**Background**

A firm that rents out handling and assembly cells drives them with electric piston-rod cylinders, ISO 15552 size 63. Loads hung on a bare piston rod bend it and wear out its bearing. The firm needs a linear guide unit that bolts to the cylinder and carries the load. Fitters strip and refit the cells for every hire, often in a hurry, so fitting errors and rough handling are normal. With sales to machine builders, the need is 1,200 units a year.

**Goals**

- Stroke 400 mm, horizontal.
- Carry 15 kg at the load face over the whole stroke, sagging no more than 3 mm there.
- Pass on the cylinder's thrust of 7 kN, push and pull, without lost motion on reversal.
- Free turning about the stroke of no more than 0.25 degrees.
- Accept a piston rod 0.3 mm off line, with full load at full stroke.
- With the piston rod uncoupled, the loaded slide moves by hand with 25 N.
- The guide can be greased in place. Wear in the link to the piston rod can be taken up with hand tools.

**Constraints**

- Cylinder: body 75 mm square, centring spigot 52 mm, four M8 threads on a 56.5 mm square. The piston rod cannot be turned. Its end is M16 x 1.5, 32 mm long, with the tip 69 mm ahead of the cylinder's front face when drawn in.
- Load face: M8 threads on the same 56.5 mm square, no more than 120 mm ahead of the cylinder's front face when drawn in.
- Mounting from below or from either side.
- At most 170 mm wide and 95 mm high; at most 8.5 kg without the cylinder.
- Indoors, 5 to 40 °C, with dust and some chips.
- Works cost of about 260 euros.

## Design

**What the guide has to carry**

The cylinder supplies the thrust, so the guide needs no drive, cable or hose. It has two load cases. Along the stroke, 7 kN passes both ways between piston rod and load. Across it, 15 kg hangs at the load face at full stroke, and the slide's own weight comes on top.

**Straddling the cylinder**

A guide block standing wholly in front of the cylinder would be simplest. With a bearing length of about 180 mm, it would put the load face over 200 mm ahead of the cylinder, against 120 allowed. So the housing is an H seen from above. The cylinder sits between the rear legs and bolts to the web, and the bearings lie in the legs, one pair beside it and one pair at their front ends. Drawn in, the load face is 101 mm ahead.

The rods go left and right. Above and below, the 75 mm body and two 37 mm legs would stand 149 mm high.

A single rod would rely on the piston rod to stop turning. The joint there must float by 2.5 mm, which at 61.5 mm is 2.3 degrees. Two rods, 123 mm apart, do it alone.

**Why the rods are 20 mm**

At full stroke the yoke's rear face is 442 mm beyond the front bushings' centres, and the bushings are 129 mm apart. Payload and yoke weigh about 165 N. The sag is 165 x 442² x 571 / (3 x 210,000 x 2 x 7,854) = 1.9 mm. The rods' weight, the slope and the bushings' play bring it to about 2.3 mm at the load face and 2.1 mm at the coupling.

Rods of 16 mm would sag 2.4 times as much and miss the target. Rods of 25 mm in normal 40 mm bushings need legs of about 45 mm, which makes the unit 176 mm wide. Compact bushings would cure that, but the rods alone add 1.7 kg and take the unit to 9.7 kg.

**Ball bushings in thin legs**

Moments about the rear bushings give (150 x 585 + 15 x 573 + 30 x 257) / 129 = 807 N at the front, or about 400 N on each bushing. The rear pair carries about 610 N. Plain bushings with a friction of 0.15 would need about 210 N to slide, so the rods run on balls.

I take bushings of 20 x 32 x 45. They leave 2.2 mm of wall outside and 2.75 mm inside. Compact ones, 20 x 28 x 30, would make the housing 8 mm narrower and lighter. But the moment midway between the bushings is about 92 N m, just over their estimated rating of about 90, and the thrust can add 15 N m.

The seats are 32 M6. The bushings' outer rings, ground to h5, are then between 0.020 mm tight and 0.007 mm loose, and at 40 °C the aluminium has grown about 0.007 mm more than the steel. So the rings are also bonded in with retaining compound, and the seats add no play. A wiper closes each end of each bore against chips. A flush nipple in the top of each leg feeds the room between its bushings.

**A joint that floats without end play**

The yoke sinks 2.1 mm at the coupling and tips about 0.4 degrees, while the piston rod stays where it is. A rigid joint would make the two fight. A ball joint tilts but does not move sideways, and a loose collar moves but knocks at each reversal.

So the coupling stud ends in a lens-shaped collar with two faces of R30, held between two bronze seats. The stud tilts and turns in the seats, and the seats slide on flat backs. An M30 x 1.5 adjusting screw in the yoke closes the stack, so no chain of close tolerances is needed. Because the stud turns, it can be screwed on to a piston rod that cannot.

The stud's 18 mm waist has 2.5 mm of room all round in the flange's 23 mm bore. The tap drill runs on through the waist, which leaves 89 mm² and 7,000 / 89 = 78 MPa. The stud is tempered 42CrMo4. The thrust washer bears about 29 MPa on 241 mm², the thrust pad 21 MPa on 336 mm². Both are phosphor bronze in MoS2 grease.

**A steel yoke, an aluminium housing**

The housing holds about 1.1 dm³ of metal: 2.9 kg in aluminium, 8.4 kg in steel. The mass limit settles that.

The yoke is C45 steel, 15 mm thick. A rod screw at 35 N m clamps with about 35 / (0.2 x 0.010) = 17.5 kN, which is 165 MPa under its head. On the aluminium web I stop the M8 cylinder screws at 15 N m, or about 136 MPa, and an aluminium yoke would have to bear more than that. Steel threads also wear less where loads are refitted for every hire.

**Making 1,200 a year**

Milled from a solid block, each housing starts as 6.7 kg of aluminium. A slice of an H extrusion starts as 3.8 kg, which saves about 3.5 tonnes a year and pays for a die. The cost aim therefore decides for the extrusion. A die casting would need dearer tooling, and its bores and mounting faces would still be machined.

The grease room is only 22 mm wide, so the 32 mm seats are bored from both ends. The front seats are held in a position zone of 0.03 mm, the rear ones in 0.05.

The rods are ready-ground, chromed shafting, cut, tapped at both ends and given two spanner flats. The yoke is milled from flat bar. Flange, stud, seats, adjusting screw and rod stops are turned from bar. Bushings, wipers, nipples, pin and other screws are bought.

**Assembly and service**

At each end, bushings are pressed in first, with a thin band of retaining compound round the middle, then wipers. Nipples and cylinder screws follow. Aside, the washer and stud go into the greased flange, the yoke is screwed on, and the pad is dropped in from the front. The adjusting screw is drawn up with 20 N m to bed the seats, eased, and set with 0.2 N m and thread lock.

The rods slip into the yoke with 0.05 mm of play and enter the housing. Only when the bushings have lined them up are the rod screws tightened, each rod held by its flats. These end 13.7 mm from the yoke, so at the 15 mm gap they stay clear of the wipers. Last, a stop is screwed on to each rod's rear end.

To regrease or reset the coupling, the fitter takes off the load and the adjusting screw.

**Check against the brief**

- **Stroke:** met. At 400 mm the rods still stand 8 mm out behind the housing, or 5 mm with the piston rod screwed out by its 3 mm of setting.
- **15 kg and sag:** sag is met without thrust, at about 2.3 of 3 mm. With a full push, which adds 0.5 mm or more, it has yet to be worked out. The moment midway between the bushings is about 92 N m, or 107 N m with the 15 N m named below. Even if the bushings outdo the compact ones only in proportion to their length, their estimated rating is 90 x 45 / 30 x 129 / 144 = 121 N m, which covers both, but not the sideways friction below. Whether they carry it for long is to be tested. A load whose centre lies ahead of the face must be lighter.
- **7 kN:** the stud's waist bears 78 MPa against a yield point of about 750, but its fatigue, with notches and bending, must be worked out before release. The web bends at 7,000 x 85.5 / 4 / (33 x 34² / 6) = 24 MPa, against about 240 at yield. Each cylinder screw takes 1.75 kN against 9.4 kN of clamping. Mounted from below, two 6 mm dowels share the thrust at 124 MPa. The sides have no dowels and need them: at 25 N m and a friction of 0.1, four screws hold only 4 x 15.6 x 0.1 = 6.2 kN. Full thrust there is then to be tested.
- **Lost motion:** set to none at assembly; its growth with wear is to be tested.
- **Free turning:** met, about 0.11 degrees either way, or 0.22 in all of the 0.25 allowed, at full stroke with 0.03 mm of bushing play.
- **0.3 mm off line:** missed. The sag and 0.05 mm of play at the yoke's spigots leave 2.5 - 2.1 - 0.05 = 0.35 mm of float at the worst place, and the rear seats' zone can take 0.025 x 442 / 129 = 0.09 mm of that. Under full thrust, friction can hold the seats with up to 0.1 x 7,000 = 700 N sideways, which at full stroke would put 700 x 0.5 = 350 N m on the bushings. A push 2.1 mm above the sunken yoke's centre adds 15 N m of tipping, and so sinks it by 15,000 x 442 x 1,584 / (6 x 210,000 x 2 x 7,854) = 0.5 mm more. Flange and seats must be redrawn for more float, and the side force that really builds up calculated and, if too high, cut by slicker seats. Both are to be tested.
- **25 N by hand:** to be tested, since the drag of the wipers, and of bushings squeezed in tight seats, decides it.
- **Greasing in place:** met. The nipples sit in the top of the legs, which is free in every mounting, at the price of 30 mm ports. In the legs' sides, the machine would cover one of them when the unit is mounted by a side.
- **Taking up wear:** met with a hexagon key, once the load is off.
- **Cylinder, piston rod and load threads:** met. Both screw patterns are on the 56.5 mm square, and the stud takes 20 mm of the piston rod's thread.
- **Mounting:** met from below, with four M8 threads. Each side has four too, but lacks its dowels.
- **Load face:** met, 101 mm, or 104 with the setting used, of 120.
- **Size and mass:** met, 160 of 170 mm wide and 85 of 95 mm high, and about 8.0 of 8.5 kg.
- **Surroundings:** at 40 °C the bonded bushings stay fast. At 5 °C their seats squeeze them about 0.005 mm more, so the push by hand is to be tested there too. How well the wipers keep out chips is to be tested.
- **Hurried refitting:** not met yet. The housing's M8 threads are bare aluminium and need steel inserts, and the 15 N m limit must be marked beside the cylinder screws.
- **Cost:** not costed. A costing against the 260 euros is due before release. The extrusion, stock shafting, bar stock and bought bushings serve it.

With the cylinder off, bare rods could pull right out, and a loaded slide could then fall on the fitter. So each rod has a stop on its rear end face, a 36 mm disc, wider than the bushings' 32 mm seat but not than the leg, and fitted once the rod is in. Clamped round the rod instead, it would use up the 5 mm left at full stroke.

One risk remains. The gaps between yoke and housing, and between the stops and the housing, close with the full thrust and need the machine's guard, which the firm has yet to confirm.

design.py (build123d, millimetres) builds the pieces and their assembly, and ends with product, the parts list, where each made piece names the folder of its shop programs. Its other words: bodies: what moves as one, the first standing still; joins: how the copies of a body hold; joints: a tree, each at 0 in the pose drawn; stops: copies that meet at the end of a range; order: each copy with the way it comes from, and how far; show: about six seconds of the product at work; stands: false if it is held, hung or bolted down; mounted: what a wall, door or bench holds; hosted: borne by the machine named in part_of; part_of: the larger machine; carries: the load of its use; yearly: how many are made in a year; spec: the ratings, loads, sizes and flows of such a product; tools: tool points with their payload; tolerances: datums, sizes and fits that matter, by piece.

FILE: design.py
"""H-type guide unit with ball bushings for a size 63 piston-rod cylinder, stroke 400."""

from math import cos, radians, sin, sqrt, tan

from build123d import *


# Stroke
STROKE = 400
EXTENSION = 88  # how far the yoke stands out
RESERVE = 15  # between yoke and housing, with the cylinder drawn in and its rod screwed right home
OVERALL = STROKE + 220  # yoke's front to the rods' rear ends
LEAD_IN = 0.3  # chamfer at the mouth of every seat

# Holes and screws
TAP_DRILL = {6: 5, 8: 6.8, 10: 8.5, 16: 14.5, 30: 28.5}
PITCH = {6: 1, 8: 1.25, 10: 1.5, 16: 1.5, 30: 1.5}
CLEARANCE = {6: 6.6, 8: 9, 10: 11}
COUNTERBORE = {6: 11, 8: 15, 10: 18}
DRILL_ANGLE = 118
SINK_ANGLE = 90
MOUNT_THREAD = 8
DOWEL_D = 6  # H7, for ISO 2338 pins
DOWEL_DEPTH = 10
REAM_STOCK = 0.2
DOWEL_DRILL_DEPTH = 12

# Housing: a slice of an H extrusion; its top, its underside and the ends of its legs are milled
WIDTH = 160
HEIGHT = 85
LENGTH = 182
SLOT_W = 85.5
SLOT_DEPTH = 111
WEB = 34
EDGE_R = 1
RECESS_R = 2  # corners of the front recess
RELIEF_W = 5  # run-out groove in each corner of the slot
RELIEF_ANGLE = 45
RELIEF_R = 1.7
STEP_W = 30  # the cylinder bears only beside this shallow step
STEP_DEPTH = 0.5
SIDE_PAD_H = 0.3  # two low pads stand on each side, a step's width apart; WIDTH is taken over them
SIDE_PAD_W = 27
BOLT_SQUARE = 56.5  # ISO 15552 size 63
SPIGOT_BORE = 52  # centring spigot of a size 63 electric cylinder
SPIGOT_CHAMFER = 1
HEAD_DEPTH = 8.5  # counterbores of the cylinder screws
ROD_SPACING = 123
FRONT_SEAT_POSITION = 0.03  # zone of the front bushing seats
REAR_SEAT_POSITION = 0.05  # zone of the rear ones, which are bored from the other end
GREASE_BORE = 22  # between the two bushings of a leg
FOOT_X = 105  # mounting holes in the underside
FOOT_Y = 100
SIDE_Y = LENGTH / 2  # middle of each side's pads, and of the bolt square in them
MOUNT_DEPTH = 16
MOUNT_DRILL_DEPTH = 20

# Ball bushing KB 2045, with a ground outer ring
BUSH_D = 32
BUSH_L = 45
BUSH_SEAT = 31.988  # M6; retaining compound fills any looseness
BUSH_SEAT_BAND = [-0.008, 0.008]  # the limits of 32 M6, from that size
BUSH_PLAY = 0.03
BUSH_EDGE_R = 1
BUSH_RIM = 2
BUSH_RIM_BORE = 21

# Wiper 20 x 32 x 4, pressed into the bushing's seat
WIPER_OVERSIZE = 0.3  # allowance of the rubber-covered case
WIPER_L = 4
WIPER_RIM_BORE = 23.4
WIPER_LIP_D = 21.2
WIPER_GROOVE = 2  # depth
WIPER_GRIP = 0.2  # the lip's bore is this much under the rod

# Flush grease nipple DIN 3405 A M6 and its port
NIPPLE_THREAD = 6
NIPPLE_L = 6.5
NIPPLE_AF = 7
NIPPLE_HEAD_H = 3
NIPPLE_WAY = 2
NIPPLE_RECESS = 15  # room for a socket
NIPPLE_THREAD_DEPTH = 8.5
NIPPLE_PORT_DEPTH = 30  # below the recess, into the grease room

# Yoke plate
YOKE_W = 149
YOKE_H = 80
YOKE_T = 15
ROD_SEAT_DEPTH = 2
ROD_SEAT_POSITION = 0.02  # zone; the spigots' play takes up this and the front bushing seats' zone
ROD_HEAD_DEPTH = 6.5
FLANGE_HEAD_DEPTH = 10  # the screws end flush with the flange
PILOT_D = 38  # centres the coupling flange
PILOT_DEPTH = 3
YOKE_DOWEL_X = 80

# Guide rod
ROD_D = 20
ROD_L = OVERALL - YOKE_T + ROD_SEAT_DEPTH
ROD_END_R = 1
ROD_SPIGOT_L = 2.5
SPIGOT_PLAY = 0.05  # off every spigot that slips into a seat
ROD_THREAD = 10
ROD_THREAD_DEPTH = 22
ROD_DRILL_DEPTH = 26
ROD_AF = 17  # two flats for a spanner, which holds the rod against its screw
ROD_FLAT_L = 11  # from the yoke's end; with their run-out the flats stay outside the wiper over the whole stroke
ROD_RUNOUT_R = 8

# Rod stop, a disc on each rod's rear end. It is wider than the bushing's seat, and so keeps the slide in the housing
STOP_D = 36
STOP_T = 5

# Coupling flange
FLANGE_D = 60
FLANGE_T = 15
FLANGE_CHAMFER = 1.5
FLANGE_BORE = 23
FLANGE_BORE_CHAMFER = 0.7
FLANGE_PCD = 48
FLANGE_SCREWS = 6
FLANGE_THREAD = 6
PILOT_L = 2.5
POCKET_D = 36  # the thrust washer slides on its floor, which is left bare at Ra 0.8
POCKET_DEPTH = 9  # from the face that lies on the yoke

# Dowel pin ISO 2338 that clocks the flange
PIN_D = 4
PIN_L = 12
PIN_SEAT = 3.98  # reamed undersize in the yoke
PIN_SEAT_DEPTH = 7
PIN_DRILL_DEPTH = 9
PIN_HOLE = 4.2  # in the flange
PIN_HOLE_DEPTH = 6.5
PIN_CHAMFER = 0.4

# Coupling stud. Its collar is a lens of two spherical faces that lies between two bronze seats, the thrust washer and the
# thrust pad. The stud turns and tilts in the seats, the seats slide sideways on their flat backs, and the adjusting screw
# takes up all end play. The payload at full stroke sinks the yoke by 2.1 mm and 0.4 degrees; the coupling allows 2.5 mm and 1 degree.
STUD_OUT = 22  # beyond the flange
NECK_D = 21.7
NECK_L = 21  # ends short of the flange, and so can pass over its face
HEX_AF = 19
HEX_L = 12
HEX_CHAMFER = 1
FLOAT = 2.5  # to every side
WAIST_D = FLANGE_BORE - 2 * FLOAT  # inside the flange's bore; it bears 78 MPa at full thrust
WAIST_R = 1.5
SPHERE_R = 30  # of the collar's faces and their seats, Ra 0.8
COLLAR_D = 30.5
COLLAR_T = 10  # from pole to pole
PISTON_THREAD = 16  # M16 x 1.5, piston rod of ISO 15552 size 63
PISTON_THREAD_DEPTH = 20  # ends before the waist; the other 12 of that rod's thread carry its lock nut
PISTON_DRILL_DEPTH = 34.5

WASHER_D = COLLAR_D
WASHER_BORE = 22  # passes over the neck
WASHER_T = 6.5
WASHER_POLE = 3  # from its flat back to the pole of its sphere

# Thrust pad, which pushes the yoke (21 MPa at full thrust)
PAD_D = 23
PAD_BORE = 6  # holds grease
PAD_T = 4
PAD_POLE = 2

# Adjusting screw M30 x 1.5
ADJUSTER_THREAD = 30
ADJUSTER_L = 8  # ends 1 below the yoke's face, so that it can take up the tolerances of flange, yoke, stud and seats
ADJUSTER_CHAMFER = 1
ADJUSTER_KEY = 12
ADJUSTER_SOCKET_DEPTH = 4.5
ADJUSTER_PILOT = 12.3  # drilled before the socket is broached
ADJUSTER_PILOT_DEPTH = 5.5

# Screws, all 8.8: thread, length, head diameter, head height, key, socket depth
CYLINDER_SCREW = (MOUNT_THREAD, 40, 13, 8, 6, 4.4)  # ISO 4762, 15 N m with thread lock; more would crush the aluminium under the head
FLANGE_SCREW = (FLANGE_THREAD, 20, 10, 6, 5, 3.3)  # ISO 4762, 9 N m with thread lock
ROD_SCREW = (ROD_THREAD, 25, 16, 6, 7, 4.5)  # DIN 7984, 35 N m with thread lock
TIP_CHAMFER = {6: 0.6, 8: 1, 10: 0.6}

# Places
ABOVE = (Align.CENTER, Align.CENTER, Align.MIN)
BELOW = (Align.CENTER, Align.CENTER, Align.MAX)
AXIS_Z = HEIGHT / 2
WEB_FRONT = SLOT_DEPTH + WEB
SIDE_X = WIDTH / 2 - SIDE_PAD_H
SEAT_DEPTH = WIPER_L + BUSH_L
YOKE_Y = LENGTH + RESERVE + EXTENSION
ROD_REAR = YOKE_Y + YOKE_T - OVERALL
STUD_Y = YOKE_Y - FLANGE_T - STUD_OUT
COLLAR_START = STUD_OUT + FLANGE_T - POCKET_DEPTH + WASHER_POLE
STUD_L = COLLAR_START + COLLAR_T
ADJUSTER_Y = STUD_Y + STUD_L + PAD_POLE
RODS = [(side * ROD_SPACING / 2, 0) for side in (-1, 1)]
CORNERS = [(-1, -1), (1, -1), (1, 1), (-1, 1)]
BOLTS = [(u * BOLT_SQUARE / 2, v * BOLT_SQUARE / 2) for u, v in CORNERS]
FOOT_HOLES = [(u * FOOT_X / 2, LENGTH / 2 + v * FOOT_Y / 2) for u, v in CORNERS]
FOOT_DOWELS = [(side * FOOT_X / 2, LENGTH / 2) for side in (-1, 1)]
NIPPLE_Y = LENGTH / 2
YOKE_HOLES = BOLTS + [(u * FOOT_X / 2, v * BOLT_SQUARE / 2) for u, v in CORNERS]
YOKE_DOWELS = [(side * YOKE_DOWEL_X / 2, 0) for side in (-1, 1)]
FLANGE_ANGLES = [radians(90 + k * 360 / FLANGE_SCREWS) for k in range(FLANGE_SCREWS)]
PIN_X = FLANGE_PCD / 2
FLANGE_HOLES = [(FLANGE_PCD / 2 * cos(a), FLANGE_PCD / 2 * sin(a)) for a in FLANGE_ANGLES]


def point_length(d):
    """Length of a twist drill's point."""
    return d / 2 / tan(radians(DRILL_ANGLE / 2))


def sphere_drop(d):
    """How far a spherical face of the coupling lies behind its pole at the diameter d."""
    return SPHERE_R - sqrt(SPHERE_R**2 - (d / 2) ** 2)


def side_pad(start):
    """Corners of the pad that begins at y = start on the housing's right side."""
    end = start + SIDE_PAD_W
    return [(SIDE_X, start, 0), (WIDTH / 2, start + SIDE_PAD_H, 0), (WIDTH / 2, end - SIDE_PAD_H, 0), (SIDE_X, end, 0)]


def housing_outline():
    """Corners (x, y, radius) of the housing's H section, anticlockwise from above."""
    slot = SLOT_W / 2
    half = [
        (STEP_W / 2 - STEP_DEPTH, SLOT_DEPTH + STEP_DEPTH, 0),
        (STEP_W / 2, SLOT_DEPTH, 0),
        (slot - RELIEF_W, SLOT_DEPTH, RELIEF_R),
        (slot, SLOT_DEPTH + RELIEF_W * tan(radians(RELIEF_ANGLE)), RELIEF_R),
        (slot, 0, EDGE_R),
        (SIDE_X, 0, EDGE_R),
        *side_pad(SIDE_Y - STEP_W / 2 - SIDE_PAD_W),
        *side_pad(SIDE_Y + STEP_W / 2),
        (SIDE_X, LENGTH, EDGE_R),
        (slot, LENGTH, EDGE_R),
        (slot, WEB_FRONT, RECESS_R),
    ]
    return half + [(-x, y, r) for x, y, r in reversed(half)]


def blind_hole(d, depth, drill=None, drill_depth=None):
    """The room of a hole with its chamfer and drill point, from z = 0 downward. A tapped or reamed one ends in its smaller, deeper drilling."""
    if drill:
        bottom = [(0, -drill_depth - point_length(drill)), (drill / 2, -drill_depth), (drill / 2, -depth)]
    else:
        bottom = [(0, -depth - point_length(d))]
    with BuildPart() as hole:
        with BuildSketch(Plane.XZ):
            Polygon((0, 0), *bottom, (d / 2, -depth), (d / 2, -LEAD_IN), (d / 2 + LEAD_IN, 0), align=None)
        revolve(axis=Axis.Z)
    return hole.part


def nipple_place(side):
    """The floor of a grease nipple's recess in the top of a leg, z pointing up."""
    return Location((side * ROD_SPACING / 2, NIPPLE_Y, HEIGHT / 2 - NIPPLE_HEAD_H))


def make_housing():
    """Origin: on the cylinder's axis, in the plane of the legs' rear ends."""
    rear = Plane.XZ
    front = Plane(origin=(0, LENGTH, 0), x_dir=(1, 0, 0), z_dir=(0, 1, 0))
    web_rear, web_front = rear.offset(-SLOT_DEPTH), front.offset(WEB_FRONT - LENGTH)
    underside = Plane(origin=(0, 0, -HEIGHT / 2), x_dir=(-1, 0, 0), z_dir=(0, 0, -1))
    sides = [Plane(origin=(side * WIDTH / 2, 0, 0), x_dir=(0, 1, 0), z_dir=(side, 0, 0)) for side in (-1, 1)]
    tapped = blind_hole(MOUNT_THREAD, MOUNT_DEPTH, TAP_DRILL[MOUNT_THREAD], MOUNT_DRILL_DEPTH)
    reamed = blind_hole(DOWEL_D, DOWEL_DEPTH, DOWEL_D - REAM_STOCK, DOWEL_DRILL_DEPTH)
    port = blind_hole(NIPPLE_THREAD, NIPPLE_THREAD_DEPTH, TAP_DRILL[NIPPLE_THREAD], NIPPLE_PORT_DEPTH)
    with BuildPart() as housing:
        with BuildSketch() as section:
            Polygon(*[(x, y) for x, y, _ in housing_outline()], align=None)
            for x, y, r in housing_outline():
                if r:
                    fillet(section.vertices().sort_by_distance((x, y, 0))[0], r)
        extrude(amount=HEIGHT / 2, both=True)
        # Guide bores: at each end a seat for wiper and bushing, with a shoulder; a grease room between
        with Locations(rear), Locations(*RODS):
            Hole(GREASE_BORE / 2, LENGTH)
        with Locations(rear, front), Locations(*RODS):
            CounterSinkHole(BUSH_SEAT / 2, BUSH_SEAT / 2 + LEAD_IN, SEAT_DEPTH, SINK_ANGLE)
        # Cylinder face, ISO 15552 size 63
        with Locations(web_rear, web_front):
            CounterSinkHole(SPIGOT_BORE / 2, SPIGOT_BORE / 2 + SPIGOT_CHAMFER, WEB, SINK_ANGLE)
        with Locations(web_front), Locations(*BOLTS):
            CounterBoreHole(CLEARANCE[MOUNT_THREAD] / 2, COUNTERBORE[MOUNT_THREAD] / 2, HEAD_DEPTH, depth=WEB)
        # Mounting holes and grease ports
        with Locations(underside):
            with Locations(*FOOT_HOLES):
                add(tapped, mode=Mode.SUBTRACT)
            with Locations(*FOOT_DOWELS):
                add(reamed, mode=Mode.SUBTRACT)
        with Locations(*sides):
            with Locations((SIDE_Y, 0)), Locations(*BOLTS):
                add(tapped, mode=Mode.SUBTRACT)
        with Locations(nipple_place(-1), nipple_place(1)):
            Cylinder(NIPPLE_RECESS / 2, NIPPLE_HEAD_H, align=ABOVE, mode=Mode.SUBTRACT)
            add(port, mode=Mode.SUBTRACT)
    return housing.part


def make_yoke_plate():
    """z = 0 is the rear face; the load is bolted to the face at z = YOKE_T."""
    rear = Plane(origin=(0, 0, 0), x_dir=(1, 0, 0), z_dir=(0, 0, -1))
    front = Plane.XY.offset(YOKE_T)
    pin_seat = blind_hole(PIN_SEAT, PIN_SEAT_DEPTH, PIN_D - REAM_STOCK, PIN_DRILL_DEPTH)
    with BuildPart() as yoke:
        with BuildSketch():
            Rectangle(YOKE_W, YOKE_H)
        extrude(amount=YOKE_T)
        # Seats of the rods, and of the flange's pilot and pin
        with Locations(rear):
            Hole(PILOT_D / 2, PILOT_DEPTH)
            with Locations(*RODS):
                Hole(ROD_D / 2, ROD_SEAT_DEPTH)
        chamfer(yoke.edges().filter_by(GeomType.CIRCLE).group_by(Axis.Z)[0], LEAD_IN)
        with Locations(rear), Locations((PIN_X, 0)):
            add(pin_seat, mode=Mode.SUBTRACT)
        with Locations(front):
            # Screws of the rods and the flange
            with Locations(*RODS):
                CounterBoreHole(CLEARANCE[ROD_THREAD] / 2, COUNTERBORE[ROD_THREAD] / 2, ROD_HEAD_DEPTH)
            with Locations(*FLANGE_HOLES):
                CounterBoreHole(CLEARANCE[FLANGE_THREAD] / 2, COUNTERBORE[FLANGE_THREAD] / 2, FLANGE_HEAD_DEPTH)
            # Thread of the adjusting screw
            CounterSinkHole(ADJUSTER_THREAD / 2, ADJUSTER_THREAD / 2 + LEAD_IN, counter_sink_angle=SINK_ANGLE)
            # Holes for the load: M8 on the bolt square of ISO 15552 size 63 and on a wider pattern, and two dowels
            with Locations(*YOKE_HOLES):
                CounterSinkHole(MOUNT_THREAD / 2, MOUNT_THREAD / 2 + LEAD_IN, counter_sink_angle=SINK_ANGLE)
            with Locations(*YOKE_DOWELS):
                CounterSinkHole(DOWEL_D / 2, DOWEL_D / 2 + LEAD_IN, counter_sink_angle=SINK_ANGLE)
    return yoke.part


def make_guide_rod():
    """z = 0 is the rear end, which takes the stop; the yoke's end lies at z = ROD_L."""
    r, spigot = ROD_D / 2, (ROD_D - SPIGOT_PLAY) / 2
    tapped = blind_hole(ROD_THREAD, ROD_THREAD_DEPTH, TAP_DRILL[ROD_THREAD], ROD_DRILL_DEPTH)
    with BuildPart() as rod:
        with BuildSketch(Plane.XZ) as half:
            Polygon(
                (0, 0), (r, 0), (r, ROD_L - ROD_SPIGOT_L), (spigot, ROD_L - ROD_SPIGOT_L), (spigot, ROD_L - LEAD_IN),
                (spigot - LEAD_IN, ROD_L), (0, ROD_L), align=None,
            )
            fillet(half.vertices().sort_by_distance((r, 0, 0))[0], ROD_END_R)
        revolve(axis=Axis.Z)
        with Locations(Pos(0, 0, ROD_L), Rot(180, 0, 0)):
            add(tapped, mode=Mode.SUBTRACT)
        # Spanner flats
        with BuildSketch(Plane.XZ):
            with Locations(*[(side * (ROD_AF / 2 + ROD_RUNOUT_R), ROD_L) for side in (-1, 1)]):
                SlotCenterToCenter(2 * ROD_FLAT_L, 2 * ROD_RUNOUT_R, rotation=90)
        extrude(amount=r, both=True, mode=Mode.SUBTRACT)
    return rod.part


def make_rod_stop():
    """z = 0 is the face that lies on the rod."""
    with BuildPart() as stop:
        with BuildSketch():
            Circle(STOP_D / 2)
            Circle(CLEARANCE[ROD_THREAD] / 2, mode=Mode.SUBTRACT)
        extrude(amount=STOP_T)
        chamfer(stop.edges().filter_by(GeomType.CIRCLE), LEAD_IN)
    return stop.part


def make_coupling_flange():
    """z = 0 is the face toward the cylinder; the face at z = FLANGE_T lies on the yoke."""
    r, pilot, pocket, bore = FLANGE_D / 2, (PILOT_D - SPIGOT_PLAY) / 2, POCKET_D / 2, FLANGE_BORE / 2
    top, floor = FLANGE_T + PILOT_L, FLANGE_T - POCKET_DEPTH
    pin_hole = blind_hole(PIN_HOLE, PIN_HOLE_DEPTH)
    with BuildPart() as flange:
        with BuildSketch(Plane.XZ):
            Polygon(
                (bore + FLANGE_BORE_CHAMFER, 0), (r - FLANGE_CHAMFER, 0), (r, FLANGE_CHAMFER), (r, FLANGE_T - LEAD_IN),
                (r - LEAD_IN, FLANGE_T), (pilot, FLANGE_T), (pilot, top - LEAD_IN), (pilot - LEAD_IN, top),
                (pocket + LEAD_IN, top), (pocket, top - LEAD_IN), (pocket, floor), (bore + LEAD_IN, floor),
                (bore, floor - LEAD_IN), (bore, FLANGE_BORE_CHAMFER), align=None,
            )
        revolve(axis=Axis.Z)
        with Locations(Rot(180, 0, 0), Pos(0, 0, FLANGE_T)), Locations(*FLANGE_HOLES):
            CounterSinkHole(FLANGE_THREAD / 2, FLANGE_THREAD / 2 + LEAD_IN, FLANGE_T, SINK_ANGLE)
        with Locations((PIN_X, 0, FLANGE_T)):
            add(pin_hole, mode=Mode.SUBTRACT)
    return flange.part


def make_coupling_stud():
    """z = 0 is the face of the hexagon, which takes the piston rod."""
    neck, waist, collar = NECK_D / 2, WAIST_D / 2, COLLAR_D / 2
    root = (waist, COLLAR_START + sphere_drop(WAIST_D))
    rim_rear, rim_front = (collar, COLLAR_START + sphere_drop(COLLAR_D)), (collar, STUD_L - sphere_drop(COLLAR_D))
    tapped = blind_hole(PISTON_THREAD, PISTON_THREAD_DEPTH, TAP_DRILL[PISTON_THREAD], PISTON_DRILL_DEPTH)
    with BuildPart() as stud:
        with BuildSketch(Plane.XZ) as half:
            with BuildLine():
                Polyline((0, STUD_L), (0, 0), (neck - HEX_CHAMFER, 0), (neck, HEX_CHAMFER), (neck, NECK_L), (waist, NECK_L), root)
                RadiusArc(root, rim_rear, -SPHERE_R)
                Line(rim_rear, rim_front)
                RadiusArc(rim_front, (0, STUD_L), -SPHERE_R)
            make_face()
            fillet(half.vertices().group_by(Axis.X)[1], WAIST_R)
        revolve(axis=Axis.Z)
        # Flats for a spanner of 19
        with BuildSketch():
            Circle(collar)
            RegularPolygon(HEX_AF / 2, 6, major_radius=False, rotation=30, mode=Mode.SUBTRACT)
        extrude(amount=HEX_L, mode=Mode.SUBTRACT)
        with Locations(Rot(180, 0, 0)):
            add(tapped, mode=Mode.SUBTRACT)
    return stud.part


def spherical_seat(d, bore, thickness, pole):
    """A ring with a flat back at z = 0, dished to the stud's collar."""
    with BuildPart() as seat:
        with BuildSketch():
            Circle(d / 2)
            Circle(bore / 2, mode=Mode.SUBTRACT)
        extrude(amount=thickness)
        chamfer(seat.edges().filter_by(GeomType.CIRCLE), LEAD_IN)
        with BuildSketch(Plane.XZ):
            with Locations((0, pole + SPHERE_R)):
                Circle(SPHERE_R)
            split(bisect_by=Plane.YZ)
        revolve(axis=Axis.Z, mode=Mode.SUBTRACT)
    return seat.part


def make_thrust_washer():
    return spherical_seat(WASHER_D, WASHER_BORE, WASHER_T, WASHER_POLE)


def make_thrust_pad():
    return spherical_seat(PAD_D, PAD_BORE, PAD_T, PAD_POLE)


def make_adjusting_screw():
    """z = 0 is the face that the thrust pad slides on."""
    with BuildPart() as screw:
        Cylinder(ADJUSTER_THREAD / 2, ADJUSTER_L, align=ABOVE)
        with Locations((0, 0, ADJUSTER_L)):
            Hole(ADJUSTER_PILOT / 2, ADJUSTER_PILOT_DEPTH)
        levels = screw.edges().filter_by(GeomType.CIRCLE).group_by(Axis.Z)
        chamfer(levels[0] + levels[-1], ADJUSTER_CHAMFER)
        with BuildSketch(Plane.XY.offset(ADJUSTER_L)):
            RegularPolygon(ADJUSTER_KEY / 2, 6, major_radius=False)
        extrude(amount=-ADJUSTER_SOCKET_DEPTH, mode=Mode.SUBTRACT)
    return screw.part


def make_ball_bushing():
    r, bore, rim = BUSH_D / 2, (ROD_D + BUSH_PLAY) / 2, BUSH_RIM_BORE / 2
    with BuildPart() as bushing:
        with BuildSketch(Plane.XZ) as half:
            Polygon(
                (rim, 0), (r, 0), (r, BUSH_L), (rim, BUSH_L), (bore, BUSH_L - BUSH_RIM), (bore, BUSH_RIM), align=None,
            )
            fillet(half.vertices().group_by(Axis.X)[-1], BUSH_EDGE_R)
        revolve(axis=Axis.Z)
    return bushing.part


def make_wiper():
    """z = 0 is the outer face, with rim, groove and lip."""
    r, rim, lip, bore = (BUSH_D + WIPER_OVERSIZE) / 2, WIPER_RIM_BORE / 2, WIPER_LIP_D / 2, (ROD_D - WIPER_GRIP) / 2
    heel = BUSH_RIM_BORE / 2
    with BuildPart() as wiper:
        with BuildSketch(Plane.XZ):
            Polygon(
                (bore, 0), (lip, 0), (rim - LEAD_IN, WIPER_GROOVE), (rim, WIPER_GROOVE), (rim, 0), (r, 0), (r, WIPER_L - LEAD_IN),
                (r - LEAD_IN, WIPER_L), (heel, WIPER_L), (heel, WIPER_GROOVE), (bore, LEAD_IN), align=None,
            )
        revolve(axis=Axis.Z)
    return wiper.part


def make_grease_nipple():
    """z = 0 is the underside of the head."""
    with BuildPart() as nipple:
        Cylinder(NIPPLE_THREAD / 2, NIPPLE_L, align=BELOW)
        chamfer(nipple.edges().filter_by(GeomType.CIRCLE).sort_by(Axis.Z)[0], TIP_CHAMFER[NIPPLE_THREAD])
        with BuildSketch():
            RegularPolygon(NIPPLE_AF / 2, 6, major_radius=False)
        extrude(amount=NIPPLE_HEAD_H)
        with Locations((0, 0, NIPPLE_HEAD_H)):
            CounterSinkHole(NIPPLE_WAY / 2, NIPPLE_THREAD / 2, counter_sink_angle=SINK_ANGLE)
    return nipple.part


def make_dowel_pin():
    with BuildPart() as pin:
        Cylinder(PIN_D / 2, PIN_L, align=ABOVE)
        chamfer(pin.edges().filter_by(GeomType.CIRCLE), PIN_CHAMFER)
    return pin.part


def socket_screw(d, length, head_d, head_h, key, socket_depth):
    with BuildPart() as screw:
        Cylinder(head_d / 2, head_h, align=ABOVE)
        Cylinder(d / 2, length, align=BELOW)
        chamfer(screw.edges().filter_by(GeomType.CIRCLE).sort_by(Axis.Z)[0], TIP_CHAMFER[d])
        chamfer(screw.edges().filter_by(GeomType.CIRCLE).sort_by(Axis.Z)[-1], head_h / 10)
        with BuildSketch(Plane.XY.offset(head_h)):
            RegularPolygon(key / 2, 6, major_radius=False)
        extrude(amount=-socket_depth, mode=Mode.SUBTRACT)
    return screw.part


def make_cylinder_screw():
    return socket_screw(*CYLINDER_SCREW)


def make_flange_screw():
    return socket_screw(*FLANGE_SCREW)


def make_rod_screw():
    return socket_screw(*ROD_SCREW)


def forward(y, x=0, z=0):
    """A place beside the cylinder's axis, with the piece's z pointing along the stroke."""
    return Location((x, y, AXIS_Z + z), (-90, 0, 0))


def backward(y, x=0, z=0):
    """The same, with the piece's z pointing toward the cylinder."""
    return Location((x, y, AXIS_Z + z), (90, 0, 0))


if __name__ == "__main__":
    rod, stop = make_guide_rod(), make_rod_stop()
    bushing, wiper, nipple = make_ball_bushing(), make_wiper(), make_grease_nipple()
    cylinder_screw, flange_screw, rod_screw = make_cylinder_screw(), make_flange_screw(), make_rod_screw()
    assembly = Compound(children=[
        Location((0, 0, AXIS_Z)) * make_housing(),  # Housing-1
        *[forward(WIPER_L, x) * bushing for x, _ in RODS],  # Ball bushing
        *[backward(LENGTH - WIPER_L, x) * bushing for x, _ in RODS],  # Ball bushing
        *[forward(0, x) * wiper for x, _ in RODS],  # Wiper
        *[backward(LENGTH, x) * wiper for x, _ in RODS],  # Wiper
        *[Location((0, 0, AXIS_Z)) * nipple_place(side) * nipple for side in (-1, 1)],  # Grease nipple
        *[forward(WEB_FRONT - HEAD_DEPTH, x, z) * cylinder_screw for x, z in BOLTS],  # Cylinder screw
        forward(YOKE_Y) * make_yoke_plate(),  # Yoke plate-1
        *[forward(ROD_REAR, x) * rod for x, _ in RODS],  # Guide rod
        *[forward(YOKE_Y + YOKE_T - ROD_HEAD_DEPTH, x) * rod_screw for x, _ in RODS],  # Rod screw
        *[backward(ROD_REAR - STOP_T, x) * rod_screw for x, _ in RODS],  # Rod screw
        *[backward(ROD_REAR, x) * stop for x, _ in RODS],  # Rod stop
        backward(YOKE_Y + PIN_SEAT_DEPTH, PIN_X) * make_dowel_pin(),  # Dowel pin-1
        forward(YOKE_Y - FLANGE_T) * make_coupling_flange(),  # Coupling flange-1
        *[forward(YOKE_Y + YOKE_T - FLANGE_HEAD_DEPTH, x, z) * flange_screw for x, z in FLANGE_HOLES],  # Flange screw
        forward(STUD_Y) * make_coupling_stud(),  # Coupling stud-1
        forward(YOKE_Y - POCKET_DEPTH) * make_thrust_washer(),  # Thrust washer-1
        backward(ADJUSTER_Y) * make_thrust_pad(),  # Thrust pad-1
        forward(ADJUSTER_Y) * make_adjusting_screw(),  # Adjusting screw-1
    ])


def copies(name, first, last):
    return [f"{name}-{k}" for k in range(first, last + 1)]


def thread(d, start, end, male=False):
    return {"male": male, "d": d, "pitch": PITCH[d], "from": list(start), "to": list(end)}


FRONT, REAR = [0, 1, 0], [0, -1, 0]
HOME = -EXTENSION - RESERVE
OUT = -ROD_REAR  # the rod stops meet the housing, 8 beyond the full stroke
PAYLOAD = 15
THRUST = 7000  # N, the most that a size 63 electric cylinder puts through the coupling

product = {
    "name": "Linear guide unit with ball bushings, size 63, stroke 400",
    "yearly": 1200,
    "part_of": "electric cylinder axis, ISO 15552 size 63",
    "pieces": {
        "Housing": {"folder": "housing", "material": "aluminium 6061-T6", "finish": "anodised aluminium"},
        "Yoke plate": {"folder": "yoke_plate", "material": "steel C45", "finish": "zinc steel",
                       "threads": [thread(ADJUSTER_THREAD, (0, 0, YOKE_T), (0, 0, PILOT_DEPTH))]},
        "Guide rod": {"folder": "guide_rod", "material": "hardened shaft steel", "finish": "chrome",
                      "threads": [thread(ROD_THREAD, (0, 0, ROD_L), (0, 0, ROD_L - ROD_THREAD_DEPTH)),
                                  thread(ROD_THREAD, (0, 0, 0), (0, 0, ROD_THREAD_DEPTH))]},
        "Rod stop": {"folder": "rod_stop", "material": "steel C45", "finish": "zinc steel"},
        "Coupling flange": {"folder": "coupling_flange", "material": "steel C45", "finish": "zinc steel"},
        "Coupling stud": {"folder": "coupling_stud", "material": "alloy steel 42CrMo4", "finish": "zinc steel",
                          "threads": [thread(PISTON_THREAD, (0, 0, 0), (0, 0, PISTON_THREAD_DEPTH))]},
        "Thrust washer": {"folder": "thrust_washer", "material": "phosphor bronze", "finish": "bronze"},
        "Thrust pad": {"folder": "thrust_pad", "material": "phosphor bronze", "finish": "bronze"},
        "Adjusting screw": {"folder": "adjusting_screw", "material": "alloy steel 42CrMo4", "finish": "zinc steel",
                            "threads": [thread(ADJUSTER_THREAD, (0, 0, ADJUSTER_L), (0, 0, 0), male=True)]},
        "Ball bushing": {"bought": "linear ball bearing KB2045, 20 x 32 x 45", "material": "bearing steel 100Cr6", "finish": "steel", "grams": 90},
        "Wiper": {"bought": "wiper seal 20 x 32 x 4, NBR on a steel case", "material": "rubber NBR", "finish": "black rubber", "grams": 3},
        "Grease nipple": {"bought": "flush grease nipple DIN 3405 A M6", "material": "steel", "finish": "zinc steel", "grams": 2,
                          "threads": [thread(NIPPLE_THREAD, (0, 0, 0), (0, 0, -NIPPLE_L), male=True)]},
        "Dowel pin": {"bought": "ISO2338 4x12"},
        # These lie loose in the web until they go into the cylinder.
        "Cylinder screw": {"bought": "ISO4762 M8x40", "finish": "zinc steel", "hosted": True},
        "Flange screw": {"bought": "ISO4762 M6x20", "finish": "zinc steel"},
        "Rod screw": {"bought": "low-head socket screw DIN 7984 M10x25", "material": "bolt steel 23MnB4", "finish": "zinc steel", "grams": 23,
                      "threads": [thread(ROD_THREAD, (0, 0, 0), (0, 0, -ROD_SCREW[1]), male=True)]},
    },
    "tolerances": {
        "Housing": {
            # The legs' rear ends, on which it stands for boring, and the seats of the two legs
            "datums": [[ROD_SPACING / 2, 0, BUSH_D], *[[x, LENGTH - SEAT_DEPTH / 2, BUSH_SEAT / 2] for x, _ in RODS]],
            "features": [{"at": [x, y, 0], "d": BUSH_SEAT, "size": BUSH_SEAT_BAND, "position": zone}
                         for y, zone in ((LENGTH - SEAT_DEPTH / 2, FRONT_SEAT_POSITION), (SEAT_DEPTH / 2, REAR_SEAT_POSITION)) for x, _ in RODS],
        },
        "Yoke plate": {"features": [{"at": [x, 0, ROD_SEAT_DEPTH / 2], "d": ROD_D, "size": "H7", "position": ROD_SEAT_POSITION} for x, _ in RODS]},
    },
    "bodies": {
        "housing": ["Housing-1"],
        "slide": ["Yoke plate-1", "Dowel pin-1", "Coupling flange-1", "Thrust washer-1", "Thrust pad-1", "Adjusting screw-1",
                  *copies("Guide rod", 1, 2), *copies("Rod screw", 1, 4), *copies("Rod stop", 1, 2),
                  *copies("Flange screw", 1, FLANGE_SCREWS)],
        "coupling": ["Coupling stud-1"],
    },
    "joins": [
        *[[copy, "Housing-1", "press"] for copy in copies("Ball bushing", 1, 4) + copies("Wiper", 1, 4)],
        ["Dowel pin-1", "Yoke plate-1", "press"],
    ],
    # The unit is sold without its cylinder: it has no drive, supply or cable, and the cylinder ends the outward stroke.
    # With the cylinder off, the rod stops end it. The gaps between yoke and housing, and between the stops and the housing,
    # close with the cylinder's whole thrust; the machine's guard must cover them.
    "joints": [
        {"name": "stroke", "type": "slide", "on": "housing", "moves": "slide", "at": [0, LENGTH / 2, AXIS_Z], "axis": FRONT,
         "range": [HOME, OUT]},
        # The stud turns on to the piston rod. It also floats 2.5 to every side and tilts 1 degree; only the turn is a joint
        {"name": "coupling", "type": "hinge", "on": "slide", "moves": "coupling", "at": [0, YOKE_Y - POCKET_DEPTH, AXIS_Z], "axis": FRONT},
    ],
    "stops": [{"joint": "stroke", "at": HOME, "between": ["Yoke plate-1", "Housing-1"]},
              {"joint": "stroke", "at": OUT, "between": ["Rod stop-1", "Housing-1"]}],
    "tools": [{"on": "Yoke plate-1", "at": [0, YOKE_Y + YOKE_T, AXIS_Z], "payload_kg": PAYLOAD}],
    "order": [
        {"put": ["Housing-1"]},
        # Each bushing gets a thin band of retaining compound round the middle of its ring, clear of the balls.
        {"put": copies("Ball bushing", 1, 2), "from": REAR, "travel": 60},
        {"put": copies("Wiper", 1, 2), "from": REAR, "travel": 80},
        {"put": copies("Ball bushing", 3, 4), "from": FRONT, "travel": 60},
        {"put": copies("Wiper", 3, 4), "from": FRONT, "travel": 80},
        {"put": copies("Grease nipple", 1, 2), "from": [0, 0, 1], "travel": 10},
        {"put": copies("Cylinder screw", 1, 4), "from": FRONT, "travel": 90},
        {"group": "yoke", "steps": [
            {"put": ["Yoke plate-1"]},
            {"put": ["Dowel pin-1"], "from": REAR, "travel": 10},
        ]},
        {"group": "slide", "steps": [
            {"put": ["Coupling flange-1"]},
            # The pocket is packed with MoS2 grease; the washer covers the flange's bore wherever it floats, and keeps the grease in.
            {"put": ["Thrust washer-1"], "from": FRONT, "travel": 15},
            {"put": ["Coupling stud-1"], "from": FRONT, "travel": 45},
            {"put": ["@yoke"], "from": FRONT, "travel": 15},
            {"put": copies("Flange screw", 1, FLANGE_SCREWS), "from": FRONT, "travel": 35},
            {"put": ["Thrust pad-1"], "from": FRONT, "travel": 15},
            # Wetted with medium thread lock, drawn up once with 20 N m to bed the seats in, eased, and set with 0.2 N m:
            # about 65 N on the seats, no end play, 15 N to float. At a service it comes out for new grease and is set again.
            {"put": ["Adjusting screw-1"], "from": FRONT, "travel": 15},
            {"put": copies("Guide rod", 1, 2), "from": REAR, "travel": 45},
            {"put": copies("Rod screw", 1, 2), "from": FRONT, "travel": 35},
        ]},
        # The rod screws get their torque after this step, once the bushings have lined the rods up, with each rod held by its flats
        {"put": ["@slide"], "from": FRONT, "travel": 510},
        {"put": copies("Rod stop", 1, 2), "from": REAR, "travel": 15},
        {"put": copies("Rod screw", 3, 4), "from": REAR, "travel": 45},
    ],
    "show": [
        {"move": {"coupling": 120}, "seconds": 0.8},
        {"move": {"stroke": -EXTENSION}, "seconds": 1},
        {"move": {"stroke": STROKE - EXTENSION}, "seconds": 1.8},
        {"move": {"stroke": -EXTENSION}, "seconds": 1.8},
        {"move": {"stroke": 0}, "seconds": 0.8},
    ],
    "stands": False,
    "mounted": ["Housing-1"],
    "carries": [{"on": ["Yoke plate-1"], "newtons": PAYLOAD * 10}],
    "spec": {
        "size": [OVERALL + STOP_T + ROD_SCREW[3], WIDTH, HEIGHT],
        "grams": 8035,
        "loads": [{"on": "Coupling stud-1", "newtons": THRUST, "way": way} for way in (REAR, FRONT)],
        "mates": [["Housing-1", f"holes {BOLT_SQUARE}"], ["Yoke plate-1", f"holes {BOLT_SQUARE}"], ["Coupling stud-1", "M16x1.5"]],
    },
}
